**Background**

Owners of small, sloping gardens want a robotic lawn mower that they can set down on any patch of grass and start, without laying a boundary wire first. Many of these lawns end at a terrace edge or a flight of steps. Garden-machine dealers sell the mower and service it in their own workshops. The owner carries it between lawns and charges it under cover.

**Goals**

- Mow lawns of up to 400 m², with slopes of up to 50 % (27 degrees).
- Cut at least 200 mm wide.
- Leave the grass between 30 and 45 mm high, adjustable by at least 5 mm with hand tools.
- Run 3.5 hours on a charge, at a mean draw of 49 W.
- Turn back unaided where the grass ends, at a drop and at an obstacle, driving either way.
- Be lifted with one hand. A snatch of twice the mower's weight must do no harm.

**Constraints**

- Size over everything: 500 mm long, 400 mm wide, 220 mm high.
- Mass: under 9 kg.
- Outdoor use in sun, wet grass and fertiliser; enclosure IP21.
- Safety to EN 50636-2-107. The blade stands still within 2 s of a stop, picking the mower up triggers a stop, and feet and fingers are kept from the blade.
- It charges from our existing charger: 29.3 V, 2 A, with two separate clamps that each grip a rounded metal terminal 14 to 16 mm across.
- Volume: 3,000 a year.
- It is a middle-priced product. Cost matters, but not ahead of safety or of repair by the dealer.
- We assemble in house. Regular suppliers cover machining, sheet metal, casting, forging, extrusion, plastics and rubber, springs, welding, coatings, electronics and catalogue parts.

## Design

**What the slope, the lawn and the ledge ask**

I work with 8.05 kg, a weight of 79 N. On 27 degrees it pulls back with 79 × sin 27 = 36 N. On 160 mm wheels that is 2.9 N·m, or 1.43 N·m a side.

At 16 m/min a 240 mm cut sweeps 3.8 m² a minute, about 800 m² in 3.5 hours. A random path then crosses each spot of a 400 m² lawn twice on average. The energy needed is 49 × 3.5 = 172 Wh.

Three loads size the structure: 158 N on one handle (twice the weight), 80 N on the nose against a post, and 60 N on a corner sensor.

**Four driven wheels from two motors**

Two driven wheels and castors would be cheaper. If the driven pair carries 60 % of the weight, a 50 % slope needs a grip of 0.51 / 0.6 = 0.85, which I don't trust on wet grass. With all four driven it is 0.51.

The mower steers by skidding, so the wheelbase is short: 165 mm, with under 5 mm between the tyres. At a grip of 0.7, turning on the spot takes 0.7 × 79 × 0.0825 = 4.6 N·m. Over the 275 mm track that is 17 N, or 1.33 N·m a side. Slope and turn together need 2.8 N·m against the gearmotor's rated 3 N·m (6 peak).

Four gearmotors would fill the space between the rear axles, where the battery goes. So each side has one 36 mm planetary gearmotor on the front axle, 139:1 and 32 rpm, and a T5 belt on equal 30-tooth pulleys drives the rear wheel.

At peak torque the belt can pull 6 / 0.0239 = 251 N, more than the 200 N that the gearbox shaft may carry. A double-row bearing in an aluminium housing therefore supports each front axle. A 3 mm spring pin joins axle and 8 mm shaft: 6 / 0.008 = 750 N on each of two shear planes, against 6.32 kN for the pin in double shear. Each rear axle runs in two 6903 bearings.

Left to its gears, a mower stopped on a steep bank may roll at up to an estimated 0.5 m/s. So a second relay on the main board parts both wheel motors from their drivers and shorts them, at every stop and when the power goes. If that happens at full speed, the tyres slip at 0.7 × 79 / 2 × 0.08 = 2.2 N·m a side, which the gears can take.

**A blade as wide as the tyres allow**

The tyres' inner faces stand 125 mm from the middle, so a blade of 120 mm radius leaves 5 mm. A belt-driven spindle would lower the motor, but the handles set the height at 217 mm anyway, and it adds a belt and bearings. The blade sits directly on a 60 W motor: 0.14 N·m at 4,000 rpm.

The blade is a four-armed star of hardened 420 stainless steel, 1.52 mm thick. Its arms step down 6 mm, so the heads of its four screws ride above the tips. The hub slides 6 mm along flats on the shaft and is held by two set screws. A screw and washer in the shaft's end keep it on if these slip.

For braking, a relay's back contact puts 0.47 ohms across the motor. Rotor and blade hold ½ × 0.00088 × 419² = 77 J. I estimate 1.8 s to standstill.

**Knowing where the lawn stops**

A camera could find the edge, but it costs more and needs a clean lens at grass height. I use six capacitive probes, three across each end. Their tips are 27 mm above the ground, 7 mm into grass cut at 34 mm.

Drops need their own sensor. At each corner, in line with the wheels, three wires hang from a pivoted drum to 5 mm above the ground. Grass drags them aside and brings a magnet to a Hall switch. Within 33 degrees of plumb the switch sees none, so a tuft hanging free on a 27 degree bank reads as an edge, as does a cut lead. The dragged tips run about 85 mm ahead of the front axle, which is 0.3 s at 16 m/min.

**A shell that gives way**

Wheel current alone would find a wall late, so the shell floats 6 mm each way along the direction of travel. Four springs centre it with 11 N. A bump at full speed brings ½ × 8.05 × 0.267² = 0.29 J; the springs take 0.17 J and the slot ends the rest. Two Hall switches tell front from rear.

The aluminium handles are touch sensors that stop blade and wheels. The tilt sensor and the feelers tell a lift by any other part.

The handles reach up to 217 mm. At 199 mm there would be 20 mm of room under the grip over only about 60 mm, so three fingers would fit, a poor hold on a wet mower. The 18 mm more give a whole hand 26 mm of room over 100 mm.

**Charging through the rear wheels**

Terminals on the shell would need power leads across the float. Instead each rear axle is a conductor: a domed M10 nut outside takes the clamp, and a bronze leaf bears on the inner end. The rear housings are PBT, which insulates and hardly takes up water. A diode keeps the knobs dead. The price is a leaf that rubs whenever the mower drives.

The pack has 3.5 Ah cells, three in parallel. It holds 25.9 V × 10.5 Ah = 272 Wh and sits behind a main switch and a 10 A fuse. Cells of 2.3 Ah would hold 179 Wh, just enough for 3.5 hours when new, and ageing would soon eat that margin. The larger ones cost more and charge nearly two hours longer.

**Making 3,000 a year**

That volume pays for moulds where one piece replaces many. The tub, wheel discs, feeler carriers and combs are glass-filled nylon, for stiffness. The shell, bumpers, lid and belt covers are ASA, for sun. All of them need draft, and the tub needs a slide on each side for its axle mounts.

Wheel hubs, front housings and handles are die-cast, with bearing seats bored afterwards. Axles are turned from 303 stainless steel. Plates, blade, clamps and contacts are laser-cut, which needs no die. Motors, bearings, pulleys, belts, battery and switch are bought.

**Leads that let the lid come off**

Leads that leave the tub pass slit rubber cones, which a pull from outside tightens. Loops let shell and lid rise over 100 mm before a plug is pulled.

**Building and servicing it**

Probes, switch and contacts go into the tub first, then drives, belts and covers, the blade motor, the feelers and the combs. Board and battery follow, then lid, spring brackets, wheels and shell. Hub and blade come last, with the main switch off.

A dealer frees the shell with four screws from below and the lid with six more. The blade comes off with four. Slots in the rear housings reset the belts.

**Check against the brief**

- Lawn of 400 m²: to be tested. The two random passes of 3.5 hours leave about 14 % untouched. A new pack lasts for 3.2 passes, which leave 4 %, and a worn one for 2.5, which leave 8 %, so an even finish still takes a second charge. Whether owners may be asked for that is an open question to the buyer.
- Slope of 50 %: torque met when climbing straight, 1.4 of 3 N·m a side. Turning on it needs 2.8, which leaves little for the drag of the grass, so that and the grip are to be tested.
- Cut: met, 240 mm wide where at least 200 is asked.
- Height: met, 34 to 40 mm lies within 30 to 45, and a hex key gives a 6 mm adjustment for the 5 needed.
- Run time: met. With about half a watt for the relay that shorts the wheel motors, a new pack lasts 272 / 49.5 = 5.5 h, and one with a fifth worn away 25.9 × 10.5 × 0.8 / 49.5 = 4.4 h, both over 3.5 h.
- Turning back: to be tested. The shell senses only along its travel, so a wall at the side or against a feeler shows only as wheel current, and the level that turns the mower back has yet to be set. Behind, the feeler housings stand about 12 mm further out than the bumper, so a flat wall never reaches the shell. The rear bumper must be extended past them, by more than the 3.7 mm that a bump switch may need.
- One-hand lift: to be tested at 158 N, since the load passes through ASA. A whole hand fits under the handle.
- Size: met, under 450 mm long with tufts swung out, 335 mm wide, 217 mm high (limits 500, 400 and 220).
- Mass: met, 8.05 kg of the 9 allowed.
- IP21 and outdoor life: to be tested.
- Blade stop in 2 s: to be tested, 1.8 s estimated. Stop on pick-up: to be tested. The rest of EN 50636-2-107 isn't shown, and has to be checked clause by clause before release.
- Feet and fingers: to be tested. The sides are guarded, and a comb hangs under each feeler carrier. Without the front one, the front would be open below 44 mm, with the blade about 96 mm behind the nose. How well probes and blade still meet the grass behind that comb has to be tested too.
- Charger: met, the domes are 15.2 mm across, and the clamps take 14 to 16.
- Middle price: not costed. Parts, moulds and assembly have to be priced for 3,000 a year.

One more weak spot: on a steep bank the shorted wheel motors brake the mower, but don't lock it. If their windings take a quarter of the voltage at rated torque, the slope's 1.4 N·m turns the wheels at 32 / 3 × 1.4 / 3 = 5 rpm, a creep of 0.04 m/s; whether friction in the gears stops that too has to be tested on a 27 degree bank. Unless it does, each wheel drive must get a brake that locks, which isn't in the model yet.

design.py (build123d, millimetres) builds the pieces and their assembly, and ends with product, the parts list, where each made piece names the folder of its shop programs. Its other words: bodies: what moves as one, the first standing still; joins: how the copies of a body hold; joints: a tree, each at 0 in the pose drawn; holds_by: the pair that keeps a setting, or hand, or load; flexible: thin and springy; stops: copies that meet at the end of a range; couples: gears, screws, belts and cables; rolls: how it runs on the floor; springs: their two ends; cables: drawn only; order: each copy with the way it comes from, and how far; show: about six seconds of the product at work; along: threaded on before the wire is fixed; window: a spring in windows of both bodies; yearly: how many are made in a year; spec: the ratings, loads, sizes and flows of such a product; drives: what moves each axis. Part 1 of 4:

FILE: design.py
"""Four-wheel-drive robotic lawn mower with a floating shell. The nose points to -x."""

import functools
import math

from build123d import *


# Running gear. Pieces on an axle are built along z, which counts from the mower's middle plane.
AXLE_X = 82.5  # half the wheelbase
AXLE_Z = 80
WHEEL_FACE = 150
WHEEL_WALL = 3.5
RIM_R = 67  # the tyre's seat
RIM_FLANGE_R = 68
RIM_HOLE_R, RIM_HOLE_D, RIM_HOLES, RIM_HOLE_TURN = 60.3, 3.2, 24, 3
DISH_R, DISH_FLOOR_R, DISH_FLOOR = 55, 51, 141
HUB_BOSS_R, HUB_BOSS_ROOT, HUB_BOSS_FACE = 27.5, 144.5, 148
HUB_RECESS_R, HUB_RECESS = 15, 146.5
HUB_SCREW_R, HUB_SCREWS = 20, 5
HUB_FLANGE_D, HUB_FLANGE_T, HUB_FLANGE_FACE = 48, 5, 145
HUB_D = 24.5
HUB_END_T, HUB_END_HOLE, HUB_END_GAP = 3, 10.5, 1  # the wall under the washer, and the room behind it for the lengths of pulley, hub and axle
INSERT_D, INSERT_END_D, INSERT_BOSS_D = 23, 20, 32  # the metal hub in a front disc
INSERT_LOBES, INSERT_LOBE_R, INSERT_LOBE_W, INSERT_LOBE = 6, 13.5, 5, (134, 142)
WHEEL_RIBS, RIM_KEYS = 6, 9
TYRE_IN, TYRE_OUT, TYRE_CROWN = 125, 149.5, 131
TYRE_EDGE_R, TYRE_BASE_R, TYRE_RIB_R = 70.5, 73, 79
TYRE_STRETCH = 1.5  # on the radius, over 2 %; the tread grows by nearly as much, which is not drawn
RIM_BEAD_R, RIM_BEAD_W, RIM_BEAD = 69, 16, (144, 146.5)  # the beads stand in pockets of the tyre
LUGS, LUG_RIB, LUG_STUD, LUG_STUD_TURN = 18, 2.5, 5, 4.5
LUG_TURN = {"front": 9, "rear": 4.5}

# Shell
SHELL_WALL = 3
ARCH_X, ARCH_Z = 84, 74  # centres of the wheel arches
VALLEY = 121  # from an arch's centre to the centre of the valley between the arches
VALLEY_Z = ARCH_Z + math.sqrt(VALLEY**2 - ARCH_X**2)
FENDER_Y, FENDER_R, FENDER_ROUND = 127, 89.5, 21  # each arch is a half round about this line
LIP_Y, LIP_R, LIP_TOP_R = 151, 90, 95.5
DECK_R = 92
DECK_ROWS = [(0, 116, 102), (38, 113, 101), (76, 105, 99), (114, 97, 97)]  # y, reach to the front and to the rear from the arch centres
SPINE_ROWS = [  # x and z of the crown, and its radius across
    (-214, 52, 42), (-211, 75, 44), (-204, 97, 58), (-190, 122, 80), (-165, 148, 94), (-128, 169, 100), (-84, 181, 82), (-40, 185, 62),
    (6, 186, 56), (52, 184, 64), (97, 177, 90), (137, 161, 100), (169, 135, 100), (187, 105, 100), (192, 78, 100)]
SPINE_Y = 84  # its flanks run on into the deck
DRAIN_D, DRAIN_Y = 10, 100  # at the foot of each hollow between spine and arches, over the belt cover
BUMPER_TOP, BUMPER_BOTTOM = 107, 82
NOSE_TOP, NOSE_BOTTOM = 75, 42
NOSE_Y, CORNER_Y = 32, 102  # the front bumper dips to the nose between these
NOSE_TAPER, NOSE_FLANK = 10, 32  # the creases beside the nose run together downward, along its flanks
SHELL_RIM = [(CORNER_Y, BUMPER_TOP), (NOSE_Y, NOSE_TOP)]
BUMPER_HEM = [(105, BUMPER_BOTTOM), (90, 68), (48, 53), (27, NOSE_BOTTOM)]  # y and z along its lower edge
BUMPER_WALL, BUMPER_DRAFT, BUMPER_BACK, BUMPER_ROUND = 3, 4, 168, 1.5
BUMPER_FLUTE = [(BUMPER_BACK, 152.8), (169.5, 153), (171, 153), (175.5, 151.8), (180, 152.5)]  # a bead and a hollow band down each side
BUMPER_CORNER = [*BUMPER_FLUTE, (194, 127), (180, CORNER_Y)]  # plan at the top, arc by arc
LEDGE_AT_TYRE, LEDGE_END_Y = 170, 149  # the ledge is cut back for the shell's float
FRONT_PLAN = [*BUMPER_CORNER, (192, 66), (202, NOSE_Y), (212, 0)]
REAR_PLAN = [*BUMPER_CORNER, (182, 72), (183, 42), (190.5, 0)]
BUMPERS = {"front": (-1, FRONT_PLAN, 189), "rear": (1, REAR_PLAN, BUMPER_BACK)}  # way, plan, and the middle of the ledge's edge
GUSSET_T, GUSSET_H, GUSSET_Y = 1.8, 14, 6  # one to each side of each screw
BUMPER_SCREWS = {
    "front": [(-179, FENDER_Y, BUMPER_TOP), (-179, -FENDER_Y, BUMPER_TOP), (-198, 13, NOSE_TOP), (-198, -13, NOSE_TOP)],
    "rear": [(179, FENDER_Y, BUMPER_TOP), (179, -FENDER_Y, BUMPER_TOP), (175, 13, BUMPER_TOP), (175, -13, BUMPER_TOP)]}
OVER_SHELL = 199  # a level clear above the shell, for its cuts and bosses
HANDLE_TOP, HANDLE_R, HANDLE_T, HANDLE_W, HANDLE_END, HANDLE_RAKE = 217, 299, 5, 18, 92, 35  # leaves a hand 26 of room over 100; the feet's outer ends are raked
HANDLE_SEAT = 182
HANDLE_SCREW_X, HANDLE_PEG_D, HANDLE_PEG_END, HANDLE_TAP = 77, 8, 174, 9
GRIP_END, GRIP_T = 67, 2.5
KEEL_W, KEEL_H, KEEL_END = 11, 1.2, 63  # under the handle, inside the grip
TAG_T, TAG_EYE = 0.3, 12.25
KEYS_X, KEYS = -20, {"START": (-15, 14, 183), "STOP": (15, 22, 185.5)}  # place in the well, diameter and top
KEY_WELL, KEY_WELL_FLOOR = (60, 32), 180
KEY_BOARD, KEY_BOARD_TOP, KEY_SCREW_X, KEY_PLUG_X = (92, 32), 171, 42, -33.5
KEY_SWITCH_H, KEY_GAP, KEY_COLLAR = 5, 0.5, 0.95
LAMP_X, LIGHT_PIPE = -2, (3, 7.5)

# Shell float
FLOAT = 6  # each way
BRACKET_X, BRACKET_Y, BRACKET_L, BRACKET_KEY, BRACKET_TOP = 136, 98, 26, (23, 9), 115.5
BRACKET_PLAY = {-1: 0.3, 1: 1.5}  # a side: the left slots guide the shell, the right ones take up shrinkage and swelling
LEG_D, LEG_END, LEG_RIB, LEG_RIB_T = 9.5, 114.5, (-9, 24), 2.6
CUP_D, CUP_MOUTH_D, CUP_SEAT_TOP, CUP_TOP, CUP_NOTCH = 14.2, 12.6, 116, 120, 1.7
KEEPER_T, KEEPER_YS, KEEPER_WINDOW_W, KEEPER_SCREW_X, KEEPER_HOLES = 1.52, (-10, 20), 7.4, 8.5, (4.5, 3.2)
# Each spring lies in a window of the tub and in one as long of bracket and keeper, so that it is squeezed either way. The four hold
# the shell centred with 11 N, twice its weight's pull on 27 degrees, and take 0.17 J of the 0.29 J of a bump before the stop.
SPRING_D, SPRING_WIRE, SPRING_FITTED, SPRING_FREE, SPRING_COILS, SPRING_Y = 8, 0.8, 20, 22, 7, 14
# Each bump magnet rests beside its Hall switch, which then sees 23 mT and stays on (12 at most) with the shell 1.1 off its place. A bump from
# one end carries it away: the switch is off after 2.7 of the 6 mm as a rule, after 3.7 at the latest. The other switch serves the other end.
BUMP_X, BUMP_Y, BUMP_OFFSET = 24, 48, 5.3
BUMP_MAGNET, BUMP_MAGNET_Z, BUMP_BOSS_Z = (6, 6), 140, 143.5
BUMP_MAGNETS = [(BUMP_X + way * BUMP_OFFSET, way * BUMP_Y) for way in (-1, 1)]

# Drop-off feelers
FEELER_X, FEELER_Z = 194, 32  # the pivot
FEELER_W, FEELER_TOP, FEELER_IN, FEELER_OUT, FEELER_WALL = 20, 47, 126, 148, 1.6
FEELER_DENTS, FEELER_DENT = [(1.5, 12, 5), (-3.5, 3, 1.2)], 0.4  # in the outer face: height over the pivot, length and width; depth
FEELER_SWING = 85  # a root or kerb folds the tuft above the housing's underside
FEELER_SCREWS = [(-5.8, 10.5), (5.8, 10.5)]  # from the pivot
DRUM_R, DRUM_T, DRUM_Y, DRUM_END = 7.5, 4, 135, 140
# Grass that drags a tuft over 45 degrees, either way, brings a magnet to the Hall switch with 13 to 50 mT. Within 33 degrees of the chassis's
# plumb, one north and one south pole leave under 2 mT. So a tuft that hangs on a 27 degree bank, a lost magnet and a cut lead all read as an edge.
DRUM_MAGNET, DRUM_MAGNET_R, DRUM_MAGNET_Y, DRUM_MAGNET_TURN = (3, 2), 4.6, 129.3, 68
TUFT_D, TUFT_PITCH, TUFT_ROOT, TUFT_STEM, TUFT_TIP, TUFT_KINK, TUFT_BEND_R = 1, 2.2, 3.2, 8, 15, 12, 4
TUFT_HOLE = 1.05
PIVOT_HOLE, PIVOT_FROM, PIVOT_L = 3.05, 123.6, 20
CHEEK_T, CAP_T, CAP_W, CAP_LOW = 4.5, 8, 18, -8
CAP_STEP, CAP_STEP_T, CAP_NOTCH, CAP_NOTCH_L, CAP_DRAIN_D, CAP_DRAIN_Y = 3, 10, (7.5, 9), 4, 2, -5  # its lower block, the notch in each side, and the drain
LEAD_WINDOW, LEAD_Y = ((-2.7, 2.7), (3, 13)), 11  # the window in the cheek passes the sensor's plug
POST_X, POST_Y, POST_TOP = (172, 183.5), (121, 133), 70
POST_GROOVE_W, POST_GROOVE, POST_GROOVE_FROM = 4, 2.5, 50
FOOT_X, FOOT_Y, FOOT_BOTTOM = 168, 110, 29
CARRIER_X, CARRIER_Z, CARRIER_T, CARRIER_RIB_TOP = (160, 173), 44, 3, 57
CARRIER_END, TONGUE_Y = FOOT_Y + 6, (14.5, 55.5)
TONGUE_COVE, FOOT_COVE = (32, 14, 50), (5, 5, 5.5)  # along the channel, across it, and the radius
CARRIER_SCREWS = [(147, y) for y in (-48, -22, 22, 48)]
COMB_T, COMB_TEETH, COMB_PITCH, COMB_BOTTOM, COMB_ROOT, COMB_TIP = 3, 17, 12.5, 24, (11, 2.8), (6, 2.2)  # one under each carrier

# Chassis tub and lid
TUB_X, TUB_Y, TUB_CORNER, TUB_WALL = 156, 83, 11, 3  # at the floor
TUB_BOTTOM, TUB_TOP, TUB_DRAFT = 56, 113, 1
FLOOR = TUB_BOTTOM + TUB_WALL
RIM_X, RIM_Y, RIM_CORNER = 161, 89, 16
SHELF_X, SHELF_END, SHELF_Y, SKIRT_T, SKIRT_H = 114, 158, 122, 2.4, 8
GASKET_T, GASKET_W, GASKET_SET = 2.4, 6, 1.6  # closed-cell foam: free, wide, squeezed
LID_Z, LID_WALL = TUB_TOP + GASKET_SET, 3
LID_BEVEL = (3, 2.5)  # along and down its rear edge, which the shell's tail nears at the end of the float
LID_HUMP_X, LID_HUMP_Y, LID_HUMP_TOP = (-148, 124), 64, 139
LID_DOME_R, LID_DOME_TOP = 36, 160
LID_SCREWS = [(x, y) for x in (-122, 0, 122) for y in (-70, 70)]
LID_WASHER_T, SUPPORT_WASHER_T = 0.8, 1  # nylon, to seal the screws that pass the gaskets
SLEEVE_D = 2.6  # of the leads that leave the tub
LEAD_SEAL_D, LEAD_SEAL_BORE, LEAD_SEAL_H, LEAD_SEAL_TAPER = 13, 2.3, 7, 5
LEAD_SOCKET_D, LEAD_SOCKET_H, LEAD_BOSS_D = 12, 8.5, 16.4  # the throat passes a three-way XH plug
HARNESS_AT, HARNESS_SEAL_D, HARNESS_SPAN, HARNESS_PITCH = (-24, 47), 13.8, 14, 10  # the lid's socket is that much longer, for the eight-way plug and both its leads
FLOOR_LEADS = [(x, y) for x in (-126, 126) for y in (-35, 35)]
SWITCH_Y, SWITCH_Z, SWITCH_HOLE = -8, 78, 12.2  # in the rear wall, reached under the bumper; the hole of an M12 toggle switch
SWITCH_CASE, SWITCH_BUSH, SWITCH_PIVOT, SWITCH_LEVER, SWITCH_TILT, SWITCH_TABS, SWITCH_TAB = (29, 17.5, 20), (12, 12), 7.8, 18.7, 13, (-9.5, 0), (0.8, 6.3, 8)

# Wheel drives
MOUNT_FACE, MOUNT_SIZE, MOUNT_CORNER, MOUNT_T = 94, (53, 44), 4.5, 3  # the four axle mounts on the tub's sides
MOUNT_PITCH = (44, 35)  # a straight driver passes the pulley's flange and the belt
MOUNT_BORE, MOUNT_RING_D, SEAL_GROOVE_D, SEAL_GROOVE = 37, 44.4, 41.6, 1.5
BELT_SETTING = 0.5  # each way, in the slots of the rear housings
PLATE_T = 3.04  # 11 gauge
GEARBOX_D, GEARBOX_L, GEARMOTOR_CAN, GEARBOX_BOSS_D, GEARBOX_PCD = 36, 39.5, 50, 18, 28
GEARMOTOR_SHAFT_D, GEARMOTOR_SHAFT_L = 8, 25
BEARING_BORE, BEARING_D, BEARING_W = 17, 30, 7  # 6903, two to each rear axle
FRONT_BEARING_D = 26  # 3803, whose two rows take the moment of wheel and belt off the gearbox
OUTER_BEARING, INNER_BEARING = 98, 76  # their inner faces
FRONT_SEAT_D, REAR_SEAT_D = 25.99, 29.92  # in aluminium, and in PBT, which takes up no water
FRONT_LIP_D, REAR_LIP_D, HOUSING_END, SHOULDER_PLAY = 23.5, 27.4, 106.7, 0.2
SPACER_BORE, SPACER_L = 17.5, OUTER_BEARING - INNER_BEARING - BEARING_W
AXLE_COLLAR_D, AXLE_FLATS, AXLE_FLATS_FROM = 20, 15, 123
AXLE_PIN, AXLE_PIN_AT = (3, 16), 113  # ISO 8752, through axle and gearbox shaft, under the pulley
FRONT_AXLE_START, FRONT_AXLE_END, AXLE_TAP, AXLE_SOCKET_END, SOCKET_D = 97.5, HUB_RECESS - HUB_END_T - HUB_END_GAP, 13, 120, 8.02
REAR_AXLE_START, REAR_AXLE_SHOULDER, REAR_AXLE_END = 72.5, HUB_FLANGE_FACE - HUB_END_T - HUB_END_GAP, 158
THREAD_RELIEF_D, THREAD_RELIEF = 7.8, 3
CIRCLIP_GROOVE_D, CIRCLIP_GROOVE = 16.2, 1.1  # DIN 471, 17 x 1
BELT_PITCH, BELT_W, PULLEY_TEETH = 5, 10, 30  # T5
PULLEY_START, PULLEY_FLANGE_D, PULLEY_FLANGE_T, PULLEY_FACE, PULLEY_HUB_D, PULLEY_HUB_L = 107.5, 51, 1.5, 12, 31, 8
PULLEY_END = PULLEY_START + 2 * PULLEY_FLANGE_T + PULLEY_FACE + PULLEY_HUB_L
BELT_Y = PULLEY_START + PULLEY_FLANGE_T + PULLEY_FACE / 2
COVER_FROM, COVER_FACE, COVER_END, COVER_HALF, COVER_CORNER, COVER_WALL, COVER_SCREW_X, COVER_SEAT = 84.4, 123.3, 113, 29.6, 14, 2, 25, 98
LAND_W, LAND_GAP, APRON_Y = 3, 0.2, 81.5  # the tub meets the cover's whole rim
# The finger guard between the wheels follows both tyres, 3 from their stretched studs and 10 from their bodies
GUARD_R, GUARD_W, GUARD_BOTTOM, GUARD_LEDGE, GUARD_TOP, GUARD_Y, GUARD_FACE = 84.5, 17, 29, 45, 52, 126, 133

# Blade spindle
CUT_HEIGHT, CUT_RANGE = 34, 6
BLADE_R, BLADE_T, BLADE_TIP_W, BLADE_ROOT_R, BLADE_ROOT_ROUND = 120, 1.52, 18, 40, 10
BLADE_BENDS, BLADE_DROP, BLADE_BEND_R = (58, 84), 6, 4
BLADE_BORE, BLADE_GRID = 12, 11
BLADE_EDGE_FROM, BLADE_BEVEL = 90, 25
BLADE_TOP = CUT_HEIGHT + BLADE_DROP + BLADE_T
SPINDLE_HUB_D, SPINDLE_HUB_H, SPINDLE_PILOT, SPINDLE_SET_Z, SPINDLE_BORE = 30, 12, 1.4, 5, 8.03
SPINDLE_END, SPINDLE_TAP = BLADE_TOP - SPINDLE_PILOT, 9  # a screw and washer in the shaft's end keep the hub on, whatever its set screws do
SUPPORT_SIDE, SUPPORT_PITCH, SUPPORT_Z = 76, 58, FLOOR + GASKET_SET
MOTOR_D, MOTOR_L, MOTOR_BOSS_D, MOTOR_PCD, MOTOR_SHAFT_D, MOTOR_FLATS = 54, 80, 20, 38, 8, 6
SUPPORT_T = 4.76  # 3/16 inch
MOTOR_FACE = SUPPORT_Z + SUPPORT_T
ENCODER_D, ENCODER_H = 28, 10
FLOOR_HOLE_D, MOTOR_GASKET_D = 34, (44, 60)

# Battery, boards and sensors
BATTERY, BATTERY_X, FENCE_H = (70, 112, 68), 81, 10
PAD, PAD_CORNER, PAD_T, PAD_SET = (66, 108), 5, 3, 2.1
BATTERY_Z = FLOOR + PAD_SET
CLAMP_XS = BATTERY_X - 24, BATTERY_X + 24
CLAMP_W, CLAMP_T, CLAMP_BEND_R, CLAMP_LEG_Y, CLAMP_FOOT_Z, CLAMP_SCREW_Y, CLAMP_END_Y = 16, 1.9, 2, 58, 104, 69, 75
CONTACT_T, CONTACT_W, CONTACT_BEND_R, CONTACT_Z, CONTACT_H, CONTACT_SCREW_Y, CONTACT_HEEL = 0.38, 10, 1, 67, 17, 64.5, 60
CLAMP_HOLE, CONTACT_HOLE, CONTACT_FREE = 4.5, 3.2, 4  # free: degrees by which the leaf is sprung
PCB_T = 1.6
MAIN_BOARD, MAIN_BOARD_X, MAIN_BOARD_Z = (90, 114), -89, 102
MAIN_BOARD_SCREWS = [(x, y) for x in (-39, 39) for y in (-51, 51)]
PROBE_X, PROBE_YS, PROBE_D, PROBE_BOTTOM, PROBE_SHOULDER, PROBE_STEM_D, PROBE_TOP, PROBE_TAP = 143, (-68, 0, 68), 11.1, 27, 52.7, 7, 62, 8
PROBE_SEAL = (16, 4)
GRASS_BOARD = (16, 150)
HALL_BOARD, HALL_BOARD_T, HALL_BOARD_Z = (16, 9.2), 1, 135.3
HALL_HOLES = [(x, 1.9) for x, _ in FEELER_SCREWS]
HALL_CHIP_Y, HALL_LEAD_Y = -2.2, 2.4
KEY_LEADS = {"left": (-41, -11.5), "right": (-41, 11.5)}  # the handles' pads on the key board
GRASS_PLUG_Y = 18
PLUG_SERIES = {"VH": (3.96, 8.5, 16.5, 3.9), "XH": (2.5, 5.75, 9.8, 4.9)}  # JST: pitch, width, mated height, length over the end pins
PLUG_NAMES = {("VH", 3): "Battery plug", ("VH", 2): "Power plug", ("XH", 3): "Sensor plug", ("XH", 5): "Grass plug", ("XH", 8): "Shell plug"}
SHELL_CORES = ("+3V3", "START", "STOP", "LAMP", "HANDLE_LEFT", "HANDLE_RIGHT", "GND", "GND")
PLUGS = {  # on the main board: series, ways, x, y, turn
    "battery": ("VH", 3, 38, -38, 90), "charge": ("VH", 2, 38, -25, 90), "left motor": ("VH", 2, 38, -14, 90), "blade motor": ("VH", 2, 38, -3, 90),
    "right motor": ("VH", 2, 38, 8, 90), "encoder": ("XH", 3, 38, 20, 90), "rear grass": ("XH", 5, 38, 35, 90), "front grass": ("XH", 5, -36, -GRASS_PLUG_Y, 90),
    "left front feeler": ("XH", 3, -36, -35, 90), "right front feeler": ("XH", 3, -36, 35, 90), "left rear feeler": ("XH", 3, 24, -52, 0), "right rear feeler": ("XH", 3, 24, 52, 0),
    "left bump": ("XH", 3, -24, -52, 0), "right bump": ("XH", 3, -24, 52, 0), "shell": ("XH", 8, -4, 44, 0)}

BASE = (Align.CENTER, Align.CENTER, Align.MIN)
HANG = (Align.CENTER, Align.CENTER, Align.MAX)


def lean(height, degrees):
    return height * math.tan(math.radians(degrees))


def boss(d, z0, z1, draft=0.7, mode=Mode.ADD):
    """A drafted round, at each current location, from its root at z0 to its tip at z1, where it is d across."""
    root, tip, h = d / 2 + lean(abs(z1 - z0), draft), d / 2, abs(z1 - z0)
    with Locations((0, 0, min(z0, z1))):
        Cone(*((root, tip) if z1 > z0 else (tip, root)), h, align=BASE, mode=mode)


def rod(d, z0, z1, mode=Mode.ADD):
    """A plain round, at each current location."""
    with Locations((0, 0, min(z0, z1))):
        Cylinder(d / 2, abs(z1 - z0), align=BASE, mode=mode)


def block(xs, ys, zs, mode=Mode.ADD):
    """A box between two values of x, y and z, at each current location."""
    with Locations((min(xs), min(ys), min(zs))):
        Box(*(abs(b - a) for a, b in (xs, ys, zs)), align=Align.MIN, mode=mode)


def tray(xs, ys, corner, z0, z1, draft):
    """A round-cornered solid that has these sizes at z0 and narrows toward z1 by the draft."""
    with BuildPart() as solid:
        for z, less in ((z0, 0), (z1, lean(abs(z1 - z0), draft))):
            with BuildSketch(Plane.XY.offset(z)), Locations((sum(xs) / 2, sum(ys) / 2)):
                RectangleRounded(abs(xs[1] - xs[0]) - 2 * less, abs(ys[1] - ys[0]) - 2 * less, corner - less)
        loft(ruled=True)
    return solid.part


def turned(*points):
    """A solid of revolution about z from its outline of (radius, z), or (radius, z, fillet)."""
    with BuildPart() as solid:
        with BuildSketch(Plane.XZ) as outline:
            Polygon(*(p[:2] for p in points), align=None)
            for p in points:
                if len(p) > 2:
                    fillet(outline.vertices().sort_by_distance((p[0], p[1], 0))[0], p[2])
        revolve(axis=Axis.Z)
    return solid.part


# ---------------------------------------------------------------- shell, bumpers, handles


def bumper_bosses(places):
    """Bosses that hang from the shell for the bumpers' screws"""
    with BuildPart() as bosses:
        for x, y, z in places:
            with Locations((x, y)):
                boss(7, z + 50, z)
                boss(2.45, z, z + 30, 0.55, Mode.SUBTRACT)
    return bosses.part


def handle_seat():
    """The flat on top of an arch, with the hole for the handle's peg."""
    w = HANDLE_W / 2 + 0.3
    with BuildPart() as seat:
        add(tray((GRIP_END - 6.5, HANDLE_END + 0.3), (FENDER_Y - w, FENDER_Y + w), 1, HANDLE_SEAT, OVER_SHELL, -2))
        with Locations((HANDLE_SCREW_X, FENDER_Y)):
            boss(HANDLE_PEG_D + 0.3, HANDLE_SEAT, HANDLE_PEG_END - 0.2, 1.5)
    return seat.part


def arch_fittings():
    """Under an arch: the backing of the handle's seat, and a bumper's boss"""
    with BuildPart() as fittings:
        add(tray((GRIP_END - 9, HANDLE_END + 2.5), (FENDER_Y - 11.5, FENDER_Y + 11.5), 2, OVER_SHELL, HANDLE_SEAT - SHELL_WALL, 1))
        with Locations((HANDLE_SCREW_X, FENDER_Y)):
            boss(HANDLE_PEG_D + 4.4, HANDLE_SEAT, HANDLE_PEG_END - 0.2)
        add(bumper_bosses(BUMPER_SCREWS["rear"][:1]))
    return fittings.part


@functools.cache
def fenders(wall):
    """Both double arches: the outside, or with wall the room in them."""
    r, inset = FENDER_ROUND - wall, FENDER_R - 4
    ledge = LIP_TOP_R - wall
    low = LIP_R - 2 * wall
    inner, outer = math.radians(175), math.asin((ledge - FENDER_R) / r)
    crown = [(FENDER_Y + r * math.cos(a), FENDER_R + r * math.sin(a)) for a in (inner + (outer - inner) * k / 12 for k in range(13))]
    start, end = crown[0], crown[-1]
    lip = [(LIP_Y - 0.9 - wall, ledge - 0.6), (LIP_Y - wall + 0.12 * (LIP_R - low), low), (FENDER_Y, inset - wall), (start[0] - 1, inset - wall)]
    slope = math.degrees(math.atan2(VALLEY_Z - ARCH_Z, ARCH_X))
    joint = Plane((ARCH_X, 0, ARCH_Z), x_dir=(0, 1, 0), z_dir=Vector(0, 1, 0).cross(Vector(-ARCH_X, 0, VALLEY_Z - ARCH_Z)))
    with BuildSketch(joint) as section:
        with BuildLine():
            Spline(*crown)
            Polyline(end, *lip, start)
        make_face()
    with BuildPart() as arch:
        revolve(section.sketch, Axis((ARCH_X, 0, ARCH_Z), (0, 1, 0)), 175 - slope)
        add(arch_fittings() if wall else handle_seat(), mode=Mode.SUBTRACT)
        mirror(about=Plane.YZ)
        revolve(section.sketch, Axis((0, 0, VALLEY_Z), (0, 1, 0)), 180 - 2 * slope)
        mirror(about=Plane.XZ)
    return arch.part


@functools.cache
def deck(wall):
    """The deck follows the arches, and swells forward toward the nose."""
    r, full, bottom = DECK_R - wall, 0.552, NOSE_BOTTOM - wall
    vx, vz = ARCH_X * (1 - r / VALLEY), ARCH_Z + (VALLEY_Z - ARCH_Z) * r / VALLEY
    tilt = math.atan2(ARCH_X, VALLEY_Z - ARCH_Z) / 2
    sections = []
    for y, *reaches in [(-y, f, b) for y, f, b in DECK_ROWS[:0:-1]] + DECK_ROWS:
        edges, feet = [Edge.make_three_point_arc((-vx, y, vz), (0, y, VALLEY_Z - VALLEY + r), (vx, y, vz))], []
        for way, reach in zip((-1, 1), reaches):
            a, top = reach - wall, (way * ARCH_X, y, ARCH_Z + r)
            tip, foot = (way * (ARCH_X + a), y, ARCH_Z), (way * (ARCH_X + a + 2), y, bottom)
            edges += [
                Edge.make_three_point_arc((way * vx, y, vz), (way * (ARCH_X - r * math.sin(tilt)), y, ARCH_Z + r * math.cos(tilt)), top),
                Edge.make_bezier(top, (way * (ARCH_X + full * a), y, ARCH_Z + r), (tip[0] - way * 2, y, ARCH_Z + full * r), tip),
                Edge.make_line(tip, foot)]
            feet.append(foot)
        sections.append(Wire([*edges, Edge.make_line(*feet)]))
    return Solid.make_loft(sections)


@functools.cache
def spine(wall):
    """The raised middle, from the nose over the top to the tail."""
    crown = [Vector(x, 0, z) for x, z, _ in SPINE_ROWS]
    line = Edge.make_spline(crown)
    inward = [line.tangent_at(line.param_at_point(p)).rotate(Axis.Y, 90) for p in crown]
    steps = [0]
    for a, b in zip(crown, crown[1:]):
        steps.append(steps[-1] + (b - a).length)
    sections = []
    for k in range(-3, 4):
        y = k * (SPINE_Y - wall) / 3
        points = [p + Vector(0, y, 0) + n * (y**2 / (2 * r) + wall * math.hypot(1, y / r)) for p, n, (*_, r) in zip(crown, inward, SPINE_ROWS)]
        feet = [Vector(p.X, y, NOSE_BOTTOM - 16 - wall) for p in (points[-1], points[0])]
        rest = [points[-1], *feet, points[0]]
        sections.append(Wire([Edge.make_spline(points, parameters=steps), *(Edge.make_line(a, b) for a, b in zip(rest, rest[1:]))]))
    return Solid.make_loft(sections)


def below(line):
    """All that lies under an edge of the bumpers: level at the rear, and in front dipping to the nose along a line of (y, z)."""
    top = line[0][1]
    with BuildPart() as under:
        with BuildSketch(Plane.YZ):
            Polygon((-260, -20), (260, -20), (260, top), *line, *((-y, z) for y, z in line[::-1]), (-260, top), align=None)
        extrude(amount=-300)
        block((0, 300), (-260, 260), (-20, top))
    return under.part


@functools.cache
def shell_body(wall):
    with BuildPart() as body:
        add(deck(wall))
        add(spine(wall))
        add(fenders(wall))
    return body.part


@functools.cache
def shell_room():
    """The inside of the shell, less the pads, bosses and ribs that stand in it."""
    top = OVER_SHELL
    with BuildPart() as fittings:
        for x in (-1, 1):
            for y in (-BRACKET_Y, BRACKET_Y):  # legs that stand on the spring brackets
                with Locations((x * BRACKET_X, y)):
                    boss(LEG_D, 160, LEG_END)
                add(tray([x * (BRACKET_X + reach) for reach in LEG_RIB], (y - LEG_RIB_T / 2, y + LEG_RIB_T / 2), 1, 160, CUP_SEAT_TOP + 0.3, 0.7))
        add(bumper_bosses(BUMPER_SCREWS["front"][2:] + BUMPER_SCREWS["rear"][2:]))
        with Locations(*BUMP_MAGNETS):
            boss(BUMP_MAGNET[0] + 3.2, top, BUMP_BOSS_Z)
        w, h = (size / 2 + SHELL_WALL + 0.7 for size in KEY_WELL)
        add(tray((KEYS_X - w, KEYS_X + w), (-h, h), h - 1, top, KEY_WELL_FLOOR - SHELL_WALL, 2))
        with Locations((KEYS_X - KEY_SCREW_X, 0), (KEYS_X + KEY_SCREW_X, 0)):
            boss(6.2, top, KEY_BOARD_TOP)
        for x in (-1, 1):
            with Locations((x * BRACKET_X, -BRACKET_Y), (x * BRACKET_X, BRACKET_Y)):
                rod(5, LEG_END, LEG_END + 9, Mode.SUBTRACT)  # for a heat-set M4 insert
                boss(4.2, LEG_END + 9, 160, 0.6, Mode.SUBTRACT)
        with Locations(*BUMP_MAGNETS):
            rod(BUMP_MAGNET[0] + 0.1, BUMP_MAGNET_Z, BUMP_MAGNET_Z + BUMP_MAGNET[1], Mode.SUBTRACT)
            boss(4.2, BUMP_MAGNET_Z, top, 0.7, Mode.SUBTRACT)
        with Locations((KEYS_X - KEY_SCREW_X, 0), (KEYS_X + KEY_SCREW_X, 0)):
            boss(2.1, KEY_BOARD_TOP, top, 0.3, Mode.SUBTRACT)
    with BuildPart() as room:
        add(shell_body(SHELL_WALL))
        add(fittings.part, mode=Mode.SUBTRACT)
    return room.part


@functools.cache
def shell_skin():
    """The outside of the shell, with the handle seats and the key well."""
    with BuildPart() as skin:
        add(shell_body(0))
        w, h = (size / 2 for size in KEY_WELL)
        add(tray((KEYS_X - w, KEYS_X + w), (-h, h), h - 1, KEY_WELL_FLOOR, OVER_SHELL, -8), mode=Mode.SUBTRACT)
        for x, d, _ in KEYS.values():
            with Locations((KEYS_X + x, 0)):
                boss(d + 1, KEY_WELL_FLOOR + 1, KEY_WELL_FLOOR - SHELL_WALL, 2, Mode.SUBTRACT)
        with Locations((KEYS_X + LAMP_X, 0)):
            rod(LIGHT_PIPE[0] + 0.1, KEY_WELL_FLOOR + 1, KEY_WELL_FLOOR - SHELL_WALL, Mode.SUBTRACT)
    return skin.part


def shell_drains():
    """Let the rain out of the deck's two hollows, outboard of the lid"""
    floor = VALLEY_Z - VALLEY + DECK_R
    with BuildPart() as drains:
        with Locations((0, -DRAIN_Y), (0, DRAIN_Y)):
            boss(DRAIN_D, floor - SHELL_WALL - 1, floor + 1, 3)
    return drains.part


def make_shell():
    with BuildPart() as shell:
        add(shell_skin())
        add(shell_room(), mode=Mode.SUBTRACT)
        add(shell_drains(), mode=Mode.SUBTRACT)
        add(below(SHELL_RIM), mode=Mode.SUBTRACT)
    return shell.part


def bumper_body(end, inset):
    """The bumper's plan, set in by inset, and spreading downward with its draft."""
    way, plan, _ = BUMPERS[end]
    ring = [Vector(x, y) for x, y in plan] + [Vector(x, -y) for x, y in plan[-2::-1]]
    sides = [(b - a).normalized().rotate(Axis.Z, 90) for a, b in zip(ring, ring[1:])]
    outward = [sides[0], *((a + b) / (1 + a.dot(b)) for a, b in zip(sides, sides[1:])), sides[-1]]
    sections = []
    for z in (BUMPER_TOP + 1, NOSE_BOTTOM - 4):
        grown = [p + n * (lean(BUMPER_TOP - z, BUMPER_DRAFT) - inset) for p, n in zip(ring, outward)]
        taper = lean(NOSE_TOP - z, NOSE_TAPER)
        points = [Vector(way * (p.X + lean(taper, NOSE_FLANK)), math.copysign(NOSE_Y - taper, p.Y), z) if abs(drawn.Y) == NOSE_Y else Vector(way * p.X, p.Y, z) for p, drawn in zip(grown, ring)]
        back = [points[-1], *(Vector(way * (BUMPER_BACK - 10 - inset), p.Y, z) for p in (points[-1], points[0])), points[0]]
        arcs = [Edge.make_three_point_arc(*points[k:k + 3]) for k in range(0, len(points) - 2, 2)]
        sections.append(Wire([*arcs, *(Edge.make_line(a, b) for a, b in zip(back, back[1:]))]))
    return Solid.make_loft(sections, ruled=True)


def bumper_hollow(end, wall):
    with BuildPart() as hollow:
        add(bumper_body(end, wall))
        add(below([(y + 0.2 * wall, z - wall) for y, z in SHELL_RIM]), mode=Mode.INTERSECT)
    return hollow.part


def bumper_opening(end):
    """What lies behind the ledge and the skirt's ends."""
    way, _, ledge = BUMPERS[end]
    edge = [(100, 170), (BUMPER_BACK - 1, 170), (BUMPER_BACK - 1, LEDGE_END_Y), (LEDGE_AT_TYRE, LEDGE_END_Y - 3), (LEDGE_AT_TYRE, CORNER_Y + 10), (BUMPER_BACK - 1, CORNER_Y), (ledge - 1, NOSE_Y)]
    with BuildPart() as opening:
        with BuildSketch(Plane.XY.offset(BUMPER_TOP + 1)):
            Polygon(*((way * x, y) for x, y in edge), *((way * x, -y) for x, y in edge[::-1]), align=None)
        extrude(amount=BUMPER_TOP - NOSE_BOTTOM, dir=(0, 0, -1), taper=-1.5)
    return opening.part


def bumper(end):
    """A skirt under a ledge, which is screwed up against the shell's rim."""
    with BuildPart() as part:
        add(bumper_body(end, 0))
        add(below(SHELL_RIM), mode=Mode.INTERSECT)
        tops = [edge for face in part.faces() if face.normal_at().Z > 0.5 for edge in face.edges()]
        fillet([edge for edge in tops if tops.count(edge) == 1], BUMPER_ROUND)
        add(below(BUMPER_HEM), mode=Mode.SUBTRACT)
        with BuildPart(mode=Mode.SUBTRACT):
            add(bumper_hollow(end, BUMPER_WALL))
            for x, y, z in BUMPER_SCREWS[end]:
                for side in (y - GUSSET_Y, y + GUSSET_Y):
                    add(tray((x - math.copysign(6, x), math.copysign(230, x)), (side - GUSSET_T / 2, side + GUSSET_T / 2), 0.6, z, z - GUSSET_H, 1), mode=Mode.SUBTRACT)
        add(bumper_opening(end), mode=Mode.SUBTRACT)
        with Locations(*BUMPER_SCREWS[end]):
            rod(3.9, 1, -BUMPER_WALL - 1, Mode.SUBTRACT)
    return part.part


def make_front_bumper():
    return bumper("front")


def make_rear_bumper():
    return bumper("rear")


def bow(outline, half):
    """The handle's arc, swept from an outline of (y, depth under the handle's top), to x = half each way."""
    centre, turn = HANDLE_TOP - HANDLE_R, math.degrees(math.asin(half / HANDLE_R))
    with BuildSketch(Plane.YZ) as section:
        Polygon(*((p[0], HANDLE_TOP - p[1]) for p in outline), align=None)
        for p in outline:
            if len(p) > 2:
                fillet(section.vertices().sort_by_distance((p[0], HANDLE_TOP - p[1], 0))[0], p[2])
    axis = Axis((0, 0, centre), (0, 1, 0))
    with BuildPart() as solid:
        revolve(section.sketch.rotate(axis, -turn), axis, 2 * turn)
    return solid.part


def under_bow():
    """The room between the handle's feet."""
    with BuildPart() as room:
        add(bow([(-60, HANDLE_T), (60, HANDLE_T), (60, 48), (-60, 48)], HANDLE_END))
        add(tray((-GRIP_END - 0.5, GRIP_END + 0.5), (-70, 70), 3, HANDLE_SEAT - 1, HANDLE_TOP, 3), mode=Mode.INTERSECT)
    return room.part


def keel(play):
    """The rib under the handle, which stiffens it and locates the grip."""
    w, end, low = KEEL_W / 2 + play, KEEL_END + play, HANDLE_T + KEEL_H + play
    with BuildPart() as rib:
        add(bow([(-w - 0.2, HANDLE_T - 1), (w + 0.2, HANDLE_T - 1), (w - 0.2, low, 0.5), (0.2 - w, low, 0.5)], GRIP_END))
        add(tray((-end, end), (-HANDLE_W, HANDLE_W), 4, HANDLE_TOP, HANDLE_SEAT, 5), mode=Mode.INTERSECT)
    return rib.part


def handle_casting():
    w = HANDLE_W / 2
    with BuildPart() as handle:
        add(bow([(-w + 0.6, 0, 2), (w - 0.6, 0, 2), (w + 0.2, 42), (-w - 0.2, 42)], HANDLE_END + 9))
        add(tray((-HANDLE_END, HANDLE_END), (-50, 50), 30, HANDLE_SEAT, HANDLE_TOP + 1, HANDLE_RAKE), mode=Mode.INTERSECT)
        add(under_bow(), mode=Mode.SUBTRACT)
        add(keel(0))
        with Locations((-HANDLE_SCREW_X, 0), (HANDLE_SCREW_X, 0)):
            boss(HANDLE_PEG_D, HANDLE_SEAT, HANDLE_PEG_END, 1.5)
    return handle.part


def make_handle():
    with BuildPart() as handle:
        add(handle_casting())
        with Locations((-HANDLE_SCREW_X, 0), (HANDLE_SCREW_X, 0)):
            rod(4, HANDLE_PEG_END, HANDLE_PEG_END + HANDLE_TAP, Mode.SUBTRACT)  # M4
            rod(3.3, HANDLE_PEG_END, HANDLE_PEG_END + HANDLE_TAP + 2, Mode.SUBTRACT)
    return handle.part


def make_grip():
    w = HANDLE_W / 2
    with BuildPart() as grip:
        add(bow([(-w, HANDLE_T), (w, HANDLE_T), (w - 0.08, HANDLE_T + GRIP_T, 1.2), (0.08 - w, HANDLE_T + GRIP_T, 1.2)], GRIP_END + 6))
        add(tray((-GRIP_END + 0.3, GRIP_END - 0.3), (-w - 5, w + 5), 3, HANDLE_SEAT, HANDLE_TOP, 3), mode=Mode.INTERSECT)
        add(keel(0.2), mode=Mode.SUBTRACT)
    return grip.part


def make_key_mat():
    """Two soft keys, start and the larger stop, on a sheet that stands on the key board. A collar on each plugs its hole in the shell"""
    w, h, top = KEY_WELL[0] / 2 - 1, KEY_WELL[1] / 2 - 1.5, KEY_WELL_FLOOR - SHELL_WALL
    with BuildPart() as mat:
        add(tray((-w, w), (-h, h), h - 1, KEY_BOARD_TOP, top, 2))
        add(tray((2 - w, w - 2), (2 - h, h - 2), h - 3, KEY_BOARD_TOP, top - 1.2, 2), mode=Mode.SUBTRACT)
        for x, d, face in KEYS.values():
            collar = d / 2 + KEY_COLLAR
            with Locations((x, 0)):
                add(turned((0, top - 1), (collar, top - 1), (collar - 0.05, KEY_WELL_FLOOR - 1), (d / 2, KEY_WELL_FLOOR + 0.5), (d / 2 - 0.1, face, 1.5), (0, face)))
                boss(d - 4, top - 1.2, face - 2, 2, Mode.SUBTRACT)
                boss(3.5, face - 1, KEY_BOARD_TOP + KEY_SWITCH_H + KEY_GAP, 2)
        with Locations((LAMP_X, 0)):
            rod(LIGHT_PIPE[0] + 0.2, top - 1.2, top, Mode.SUBTRACT)
    return mat.part


# ---------------------------------------------------------------- wheels


def hub_socket(face, play=0.08, draft=1):
    """Takes the end of an axle with its two flats; the M10 passes the wall at the hub's face."""
    floor = face - HUB_END_T
    with BuildPart() as socket:
        for z, more in ((PULLEY_END, play + lean(floor - PULLEY_END, draft)), (floor, play)):
            with BuildSketch(Plane.XY.offset(z)):
                Circle(BEARING_BORE / 2 + more)
                Rectangle(AXLE_FLATS + 2 * more, 2 * BEARING_BORE, mode=Mode.INTERSECT)
        loft(ruled=True)
        fillet(socket.edges().group_by(Axis.Z)[-1], 0.6)
        boss(HUB_END_HOLE, floor, face, 2)
    return socket.part


def rim_keys(play=0, under=0):
    """Ribs on the rim that drive the tyre, each under a bead that keeps it on"""
    w = RIM_BEAD_W / 2 + play
    with BuildPart() as keys:
        with PolarLocations(0, RIM_KEYS), Locations((-under, 0)):
            add(tray((RIM_R - 1.5, RIM_FLANGE_R - 0.2 + play), (-2 - play, 2 + play), 0.6, RIM_BEAD[0], TYRE_IN - play, 0.6))
            add(tray((RIM_R - 2, RIM_BEAD_R + play), (-w, w), 0.6, RIM_BEAD[0], RIM_BEAD[1] + 2 * play, 1))
    return keys.part


def insert_outside():
    (low, high), r, w = INSERT_LOBE, INSERT_D / 2, INSERT_LOBE_W / 2
    with BuildPart() as insert:
        add(turned((0, PULLEY_END), (r - 0.1, PULLEY_END), (r, low), (r - 0.2, high), (INSERT_END_D / 2 + 0.15, high), (INSERT_END_D / 2, HUB_RECESS), (0, HUB_RECESS)))
        with PolarLocations(0, INSERT_LOBES):
            add(tray((r - 2, INSERT_LOBE_R), (-w, w), 1, low, high, 1.5))
    return insert.part


def make_hub_insert():
    """The front disc is moulded over its lobes. It takes the axle's flats and the wheel screw's clamp, so that no plastic does"""
    with BuildPart() as insert:
        add(insert_outside())
        add(hub_socket(HUB_RECESS), mode=Mode.SUBTRACT)
    return insert.part


def wheel_disc(end):
    t, back = WHEEL_WALL, HUB_FLANGE_FACE
    if end == "front":
        middle = [(HUB_RECESS_R + 0.5, HUB_BOSS_FACE), (HUB_RECESS_R, HUB_RECESS), (0, HUB_RECESS), (0, PULLEY_END + 1), (INSERT_BOSS_D / 2 - 0.2, PULLEY_END + 1), (INSERT_BOSS_D / 2, HUB_RECESS - t), (HUB_RECESS_R + 2.5, back)]
    else:
        middle = [(HUB_RECESS_R + 0.4, HUB_BOSS_FACE), (HUB_RECESS_R + 0.3, back)]
    with BuildPart() as disc:
        add(turned(
            (RIM_R - 0.3, TYRE_IN), (RIM_R, RIM_BEAD[0]), (RIM_FLANGE_R, RIM_BEAD[0]), (RIM_FLANGE_R - 0.06, WHEEL_FACE, 0.6), (DISH_R, WHEEL_FACE, 1.5),
            (DISH_FLOOR_R + 1, DISH_FLOOR, 2.5), (40, HUB_BOSS_ROOT - 1, 80), (HUB_BOSS_R, HUB_BOSS_ROOT), (HUB_BOSS_R - 0.6, HUB_BOSS_FACE, 1.2), *middle,
            (HUB_FLANGE_D / 2 + 0.05, back), (HUB_FLANGE_D / 2 + 0.15, HUB_BOSS_ROOT - t), (40, HUB_BOSS_ROOT - 1 - t), (DISH_FLOOR_R + 3, DISH_FLOOR - t - 0.3, 4),
            (DISH_R + 2, WHEEL_FACE - t, 0.8), (RIM_R - t, WHEEL_FACE - t, 0.8), (RIM_R - t + 0.4, TYRE_IN)))
        with Locations(Rot(0, 0, LUG_TURN[end])):
            add(rim_keys())
        with BuildPart():  # ribs
            with PolarLocations(0, WHEEL_RIBS, RIM_HOLE_TURN + 180 / RIM_HOLES):
                add(tray((INSERT_LOBE_R if end == "front" else HUB_FLANGE_D / 2 + 1, RIM_R - 1), (-1.2, 1.2), 0.8, WHEEL_FACE - 1, PULLEY_END + 2, 1))
            add(turned((0, PULLEY_END), (RIM_R, PULLEY_END), (RIM_R, WHEEL_FACE - 1.5), (DISH_R + 1, WHEEL_FACE - 1.5), (DISH_FLOOR_R + 2, DISH_FLOOR - 1.5),
                       (HUB_BOSS_R - 1.5, HUB_BOSS_ROOT - 1.5), (HUB_BOSS_R - 2, back + 0.5), (0, back + 0.5)), mode=Mode.INTERSECT)
        with PolarLocations(RIM_HOLE_R, RIM_HOLES, RIM_HOLE_TURN):
            rod(RIM_HOLE_D, WHEEL_FACE - t - 0.5, WHEEL_FACE, Mode.SUBTRACT)
        if end == "front":
            add(insert_outside(), mode=Mode.SUBTRACT)
        else:
            with Locations((0, 0, HUB_BOSS_FACE)), PolarLocations(HUB_SCREW_R, HUB_SCREWS):
                CounterSinkHole(1.7, 3.36, t, 90)
    return disc.part


def make_front_disc():
    return wheel_disc("front")


def make_rear_disc():
    return wheel_disc("rear")


def make_tyre():
    seat, flange, step = RIM_R - TYRE_STRETCH, RIM_FLANGE_R - TYRE_STRETCH, RIM_BEAD[0]
    with BuildPart() as tyre:
        with BuildPart():  # cross ribs
            with PolarLocations(0, LUGS):
                block((RIM_R + 2, AXLE_Z), (-LUG_RIB / 2, LUG_RIB / 2), (TYRE_IN + 0.5, TYRE_OUT - 0.3))
            add(turned((0, TYRE_IN), (TYRE_RIB_R, TYRE_IN), (TYRE_RIB_R, TYRE_OUT - 8), (TYRE_RIB_R - 1.5, TYRE_OUT), (0, TYRE_OUT)), mode=Mode.INTERSECT)
        with BuildPart():  # a square stud to each side of each rib
            for turn in (-LUG_STUD_TURN, LUG_STUD_TURN):
                with PolarLocations(0, LUGS, turn):
                    block((RIM_R + 2, AXLE_Z + 1), (-LUG_STUD / 2, LUG_STUD / 2), (TYRE_CROWN - LUG_STUD, TYRE_CROWN))
            rod(2 * AXLE_Z, TYRE_IN, TYRE_OUT, Mode.INTERSECT)
        add(turned((0, TYRE_IN), (TYRE_BASE_R - 0.5, TYRE_IN), (TYRE_BASE_R, TYRE_CROWN - 2), (TYRE_BASE_R - 0.5, TYRE_OUT - 8), (TYRE_EDGE_R, TYRE_OUT), (0, TYRE_OUT)))
        add(turned((0, TYRE_IN), (seat - 0.3, TYRE_IN), (seat, step), (flange, step), (flange + 0.1, TYRE_OUT), (0, TYRE_OUT)), mode=Mode.SUBTRACT)
        add(rim_keys(0.1, TYRE_STRETCH), mode=Mode.SUBTRACT)
    return tyre.part


def hub_casting():
    r, back = HUB_FLANGE_D / 2, HUB_FLANGE_FACE - HUB_FLANGE_T
    with BuildPart() as hub:
        add(turned((0, PULLEY_END), (HUB_D / 2 - 0.2, PULLEY_END), (HUB_D / 2 + 0.1, back, 1.5), (r, back), (r - 0.15, HUB_FLANGE_FACE), (0, HUB_FLANGE_FACE)))
        add(hub_socket(HUB_FLANGE_FACE), mode=Mode.SUBTRACT)
    return hub.part


def make_hub_flange():
    """Carries the rear disc on the axle's flats"""
    with BuildPart() as hub:
        add(hub_casting())
        with PolarLocations(HUB_SCREW_R, HUB_SCREWS):
            rod(3, HUB_FLANGE_FACE - HUB_FLANGE_T, HUB_FLANGE_FACE, Mode.SUBTRACT)  # M3
    return hub.part


# ---------------------------------------------------------------- drop-off feelers


def feeler_outline(inset, z0, z1, draft):
    """Square above and round below, about the pivot."""
    with BuildPart() as solid:
        for z, less in ((z0, inset), (z1, inset + lean(abs(z1 - z0), draft))):
            r, top = FEELER_W / 2 - less, FEELER_TOP - FEELER_Z - less
            with BuildSketch(Plane.XY.offset(z)) as outline:
                with BuildLine():
                    Polyline((r, 0), (r, top), (-r, top), (-r, 0))
                    ThreePointArc((-r, 0), (0, -r), (r, 0))
                make_face()
                fillet(outline.vertices().group_by(Axis.Y)[-1], 2.2 - inset)
        loft(ruled=True)
    return solid.part


def tuft_window():
    """The way through the housing's wall, whose ends stop the tuft."""
    turn, draft = math.radians(FEELER_SWING), 0.7
    reach = TUFT_PITCH + TUFT_D / 2 + lean(DRUM_Y - FEELER_IN, draft)
    edge = [(reach * math.cos(turn) + r * math.sin(turn), reach * math.sin(turn) - r * math.cos(turn)) for r in (5, 14)]
    with BuildPart() as window:
        with BuildSketch(Plane.XY.offset(FEELER_IN)):
            Polygon(*((-x, y) for x, y in edge), (-14, -14), (14, -14), *edge[::-1], align=None)
        extrude(amount=DRUM_Y + 3 - FEELER_IN, taper=draft)
    return window.part

def make_feeler_housing():
    t, floor = FEELER_WALL, FEELER_OUT - FEELER_WALL
    with BuildPart() as housing:
        add(feeler_outline(0, FEELER_IN, FEELER_OUT, 0.6))
        fillet(housing.edges().group_by(Axis.Z)[-1], 0.8)
        add(feeler_outline(t, FEELER_IN, floor, 0.6), mode=Mode.SUBTRACT)
        for x, y in FEELER_SCREWS:  # a boss in each upper corner
            add(tray((x - math.copysign(2.4, x), math.copysign(FEELER_W / 2 - 0.4, x)), (y - 2.4, FEELER_TOP - FEELER_Z - 0.4), 1.8, floor, FEELER_IN + HALL_BOARD_T, 0.6))
        with Locations(*FEELER_SCREWS):
            boss(1.55, FEELER_IN, floor - 2, 0.55, Mode.SUBTRACT)
        boss(6, floor, DRUM_END)
        boss(PIVOT_HOLE, DRUM_END, PIVOT_FROM + PIVOT_L + 0.1, 0.55, Mode.SUBTRACT)
        add(tuft_window(), mode=Mode.SUBTRACT)
        with BuildSketch(Plane.XY.offset(FEELER_OUT)):
            for y, length, width in FEELER_DENTS:
                with Locations((0, y)):
                    SlotOverall(length, width)
        extrude(amount=-FEELER_DENT, mode=Mode.SUBTRACT)
    return housing.part


DRUM_MAGNETS = [Rot(0, 0, way * DRUM_MAGNET_TURN) * Pos(0, DRUM_MAGNET_R) for way in (-1, 1)]


def drum_moulding():
    z0, z1 = DRUM_Y - DRUM_T / 2, DRUM_Y + DRUM_T / 2
    with BuildPart() as drum:
        add(turned((1.58, z0), (1.64, FEELER_IN + 0.2), (2.5, FEELER_IN + 0.2), (2.6, z0), (DRUM_R, z0), (DRUM_R - 0.08, z1), (2.8, z1), (2.7, DRUM_END - 0.2), (1.66, DRUM_END - 0.2)))
        with Locations(*DRUM_MAGNETS):
            boss(DRUM_MAGNET[0] + 2.2, z0, DRUM_MAGNET_Y, 1)  # brings each magnet close to the switch
            rod(DRUM_MAGNET[0] + 0.1, DRUM_MAGNET_Y, DRUM_MAGNET_Y + DRUM_MAGNET[1], Mode.SUBTRACT)
    return drum.part


def make_feeler_drum():
    with BuildPart() as drum:
        add(drum_moulding())
        with Locations(*(Location((k * TUFT_PITCH, 0, DRUM_Y), (90, 0, 0)) for k in (-1, 0, 1))):
            rod(TUFT_HOLE, TUFT_ROOT, DRUM_R, Mode.SUBTRACT)
    return drum.part


def make_tuft_wire():
    with BuildPart() as wire:
        with BuildLine(Plane.XZ):
            stem = Line((0, 0), (0, -TUFT_STEM))
            kink = JernArc(stem @ 1, stem % 1, TUFT_BEND_R, TUFT_KINK)
            Line(kink @ 1, kink @ 1 + kink % 1 * TUFT_TIP)
        with BuildSketch():
            Circle(TUFT_D / 2)
        sweep()
    return wire.part


CAP_SEAT = FEELER_IN - CHEEK_T


def cap_slots():
    """The lead is laid into the slot from above, with its plug on; a notch runs in from the seat on each side."""
    r, half = SLEEVE_D / 2 + 0.05, CAP_W / 2
    with BuildPart() as slots:
        add(tray((-r, r), (LEAD_Y - r, FEELER_W), r - 0.1, CAP_SEAT - CAP_T, CAP_SEAT, -2))
        for way in (-1, 1):
            add(tray((way * (half - 0.8), way * (half + 2)), CAP_NOTCH, 0.4, CAP_SEAT, CAP_SEAT - CAP_NOTCH_L, 1))
    return slots.part


def cap_moulding():
    seat, half, wide, t = CAP_SEAT, CAP_W / 2, FEELER_W / 2, FEELER_WALL
    with BuildPart() as cap:
        add(tray((-half, half), (CAP_LOW + t, FEELER_TOP - FEELER_Z), 2, seat, seat - CAP_T, 1))
        fillet(cap.edges().group_by(Axis.Z)[0], 0.8)
        add(tray((-wide, wide), (CAP_LOW, CAP_STEP), 1.5, seat, seat - CAP_STEP_T, 1))
        fillet(cap.edges().group_by(Axis.Z)[0], 0.8)
        add(tray((t - half, half - t), (0, LEAD_Y - 4), 0.8, seat, seat - CAP_T + t, 1), mode=Mode.SUBTRACT)
        add(tray((t - wide, wide - t), (CAP_LOW + t, CAP_STEP - t), 0.6, seat, seat - CAP_STEP_T + t, 1), mode=Mode.SUBTRACT)
        with Locations(*FEELER_SCREWS):
            boss(2.4, seat, seat - CAP_T, 0.6, Mode.SUBTRACT)
        add(cap_slots(), mode=Mode.SUBTRACT)
    return cap.part


def make_sensor_cap():
    """Covers the back of a feeler and guides its lead; the housing's two screws hold it."""
    with BuildPart() as cap:
        add(cap_moulding())
        with Locations(Location((0, CAP_DRAIN_Y, CAP_SEAT - CAP_STEP_T / 2), (0, 90, 0))):
            rod(CAP_DRAIN_D, -FEELER_W, FEELER_W, Mode.SUBTRACT)
    return cap.part


def cheek_draft():
    """What the draft takes off the inner faces of both cheeks."""
    y, low = FEELER_IN - CHEEK_T, FEELER_Z - FEELER_W
    with BuildPart() as wedge:
        with BuildSketch(Plane.YZ.offset(POST_X[1])):
            Polygon((y - 1, low), (y + lean(FEELER_TOP - low, 0.6), low), (y, FEELER_TOP), (y - 1, FEELER_TOP), align=None)
        extrude(amount=2 * FEELER_W)
        mirror(about=Plane.XZ)
    return wedge.part


def carrier_coves():
    """Webs in the floor's inside corners, at the tongues and the feet, through which a knock on a feeler goes"""
    x0, x1 = CARRIER_X
    corners = [((x0, TONGUE_Y[1]), 90, TONGUE_COVE), ((FOOT_X, CARRIER_END), 90, FOOT_COVE), ((x1, FOOT_Y), -90, FOOT_COVE)]
    with BuildPart() as coves:
        with BuildSketch(Plane.XY.offset(CARRIER_Z)):
            for corner, turn, (along, across, r) in corners:
                with BuildLine(Location(corner, turn)):
                    RadiusArc((along, 0), (0, across), r)
                    Polyline((0, across), (-1, across), (-1, -1), (along, -1), (along, 0))
                make_face()
        extrude(amount=CARRIER_T, taper=1)
        mirror(about=Plane.XZ)
    return coves.part


def make_feeler_carrier():
    """A channel under the tub's end, with a post, a foot and a cheek for the feeler at each corner."""
    top, (x0, x1), t = CARRIER_Z + CARRIER_T, CARRIER_X, 2
    tongue_x, cheek = CARRIER_SCREWS[0][0], FEELER_IN - CHEEK_T
    with BuildPart() as carrier:
        add(tray((x0, x1), (-CARRIER_END, CARRIER_END), 2, CARRIER_Z, CARRIER_RIB_TOP, 1))
        add(tray((x0 + 2.6, x1 - 2.6), (-FOOT_Y - 3, FOOT_Y + 3), 1, top, CARRIER_RIB_TOP, -1), mode=Mode.SUBTRACT)
        for way in (-1, 1):
            y = FLOOR_LEADS[-1][1]
            add(tray((x0 - 1, x0 + 4), (way * (y - 6), way * (y + 6)), 0.5, top, CARRIER_RIB_TOP, -2), mode=Mode.SUBTRACT)  # the lead's way out
            add(tray((tongue_x - 6, x0 + 2), [way * y for y in TONGUE_Y], 2, CARRIER_Z, top, 1))
            for y in (16, 54):  # ribs along the tongue's edges
                add(tray((tongue_x - 2, x0 + 1.5), (way * (y - 0.9), way * (y + 0.9)), 0.6, top, TUB_BOTTOM - 1, 1))
            add(tray((FOOT_X, POST_X[1]), (way * FOOT_Y, way * POST_Y[1]), 2.5, top, FOOT_BOTTOM, 1))
            add(tray(POST_X, [way * y for y in POST_Y], 2.5, top, POST_TOP, 1))
            add(tray((FOOT_X + t, POST_X[1] - t), (way * (FOOT_Y + t), way * (POST_Y[1] - t)), 0.8, FOOT_BOTTOM, CARRIER_Z, 1), mode=Mode.SUBTRACT)
            add(tray((POST_X[0] + t, POST_X[1] - t - 0.4), (way * (POST_Y[0] + t), way * (POST_Y[1] - POST_GROOVE - t)), 0.8, CARRIER_Z, POST_TOP - t, 1), mode=Mode.SUBTRACT)
            add(tray([(sum(POST_X) + k * POST_GROOVE_W) / 2 for k in (-1, 1)], [way * (POST_Y[1] + k * POST_GROOVE) for k in (-1, 1)], 1, POST_GROOVE_FROM, POST_TOP, -1), mode=Mode.SUBTRACT)
            with Locations(Plane((FEELER_X, 0, FEELER_Z), x_dir=(-way, 0, 0), z_dir=(0, way, 0))):
                add(feeler_outline(0, cheek, FEELER_IN, 0))
                block((way * (FEELER_W / 2 - 3), way * (FEELER_X - POST_X[1] + 1.5)), (0, FEELER_TOP - FEELER_Z), (cheek, FEELER_IN))
                rod(PIVOT_HOLE, PIVOT_FROM, FEELER_IN, Mode.SUBTRACT)
                with Locations(*FEELER_SCREWS):
                    rod(2.5, cheek, FEELER_IN, Mode.SUBTRACT)
                add(tray(*LEAD_WINDOW, 0.6, cheek, FEELER_IN, -1), mode=Mode.SUBTRACT)
        add(carrier_coves())
        add(cheek_draft(), mode=Mode.SUBTRACT)
        with Locations(*CARRIER_SCREWS):
            rod(3.9, CARRIER_Z, top, Mode.SUBTRACT)
    return carrier.part
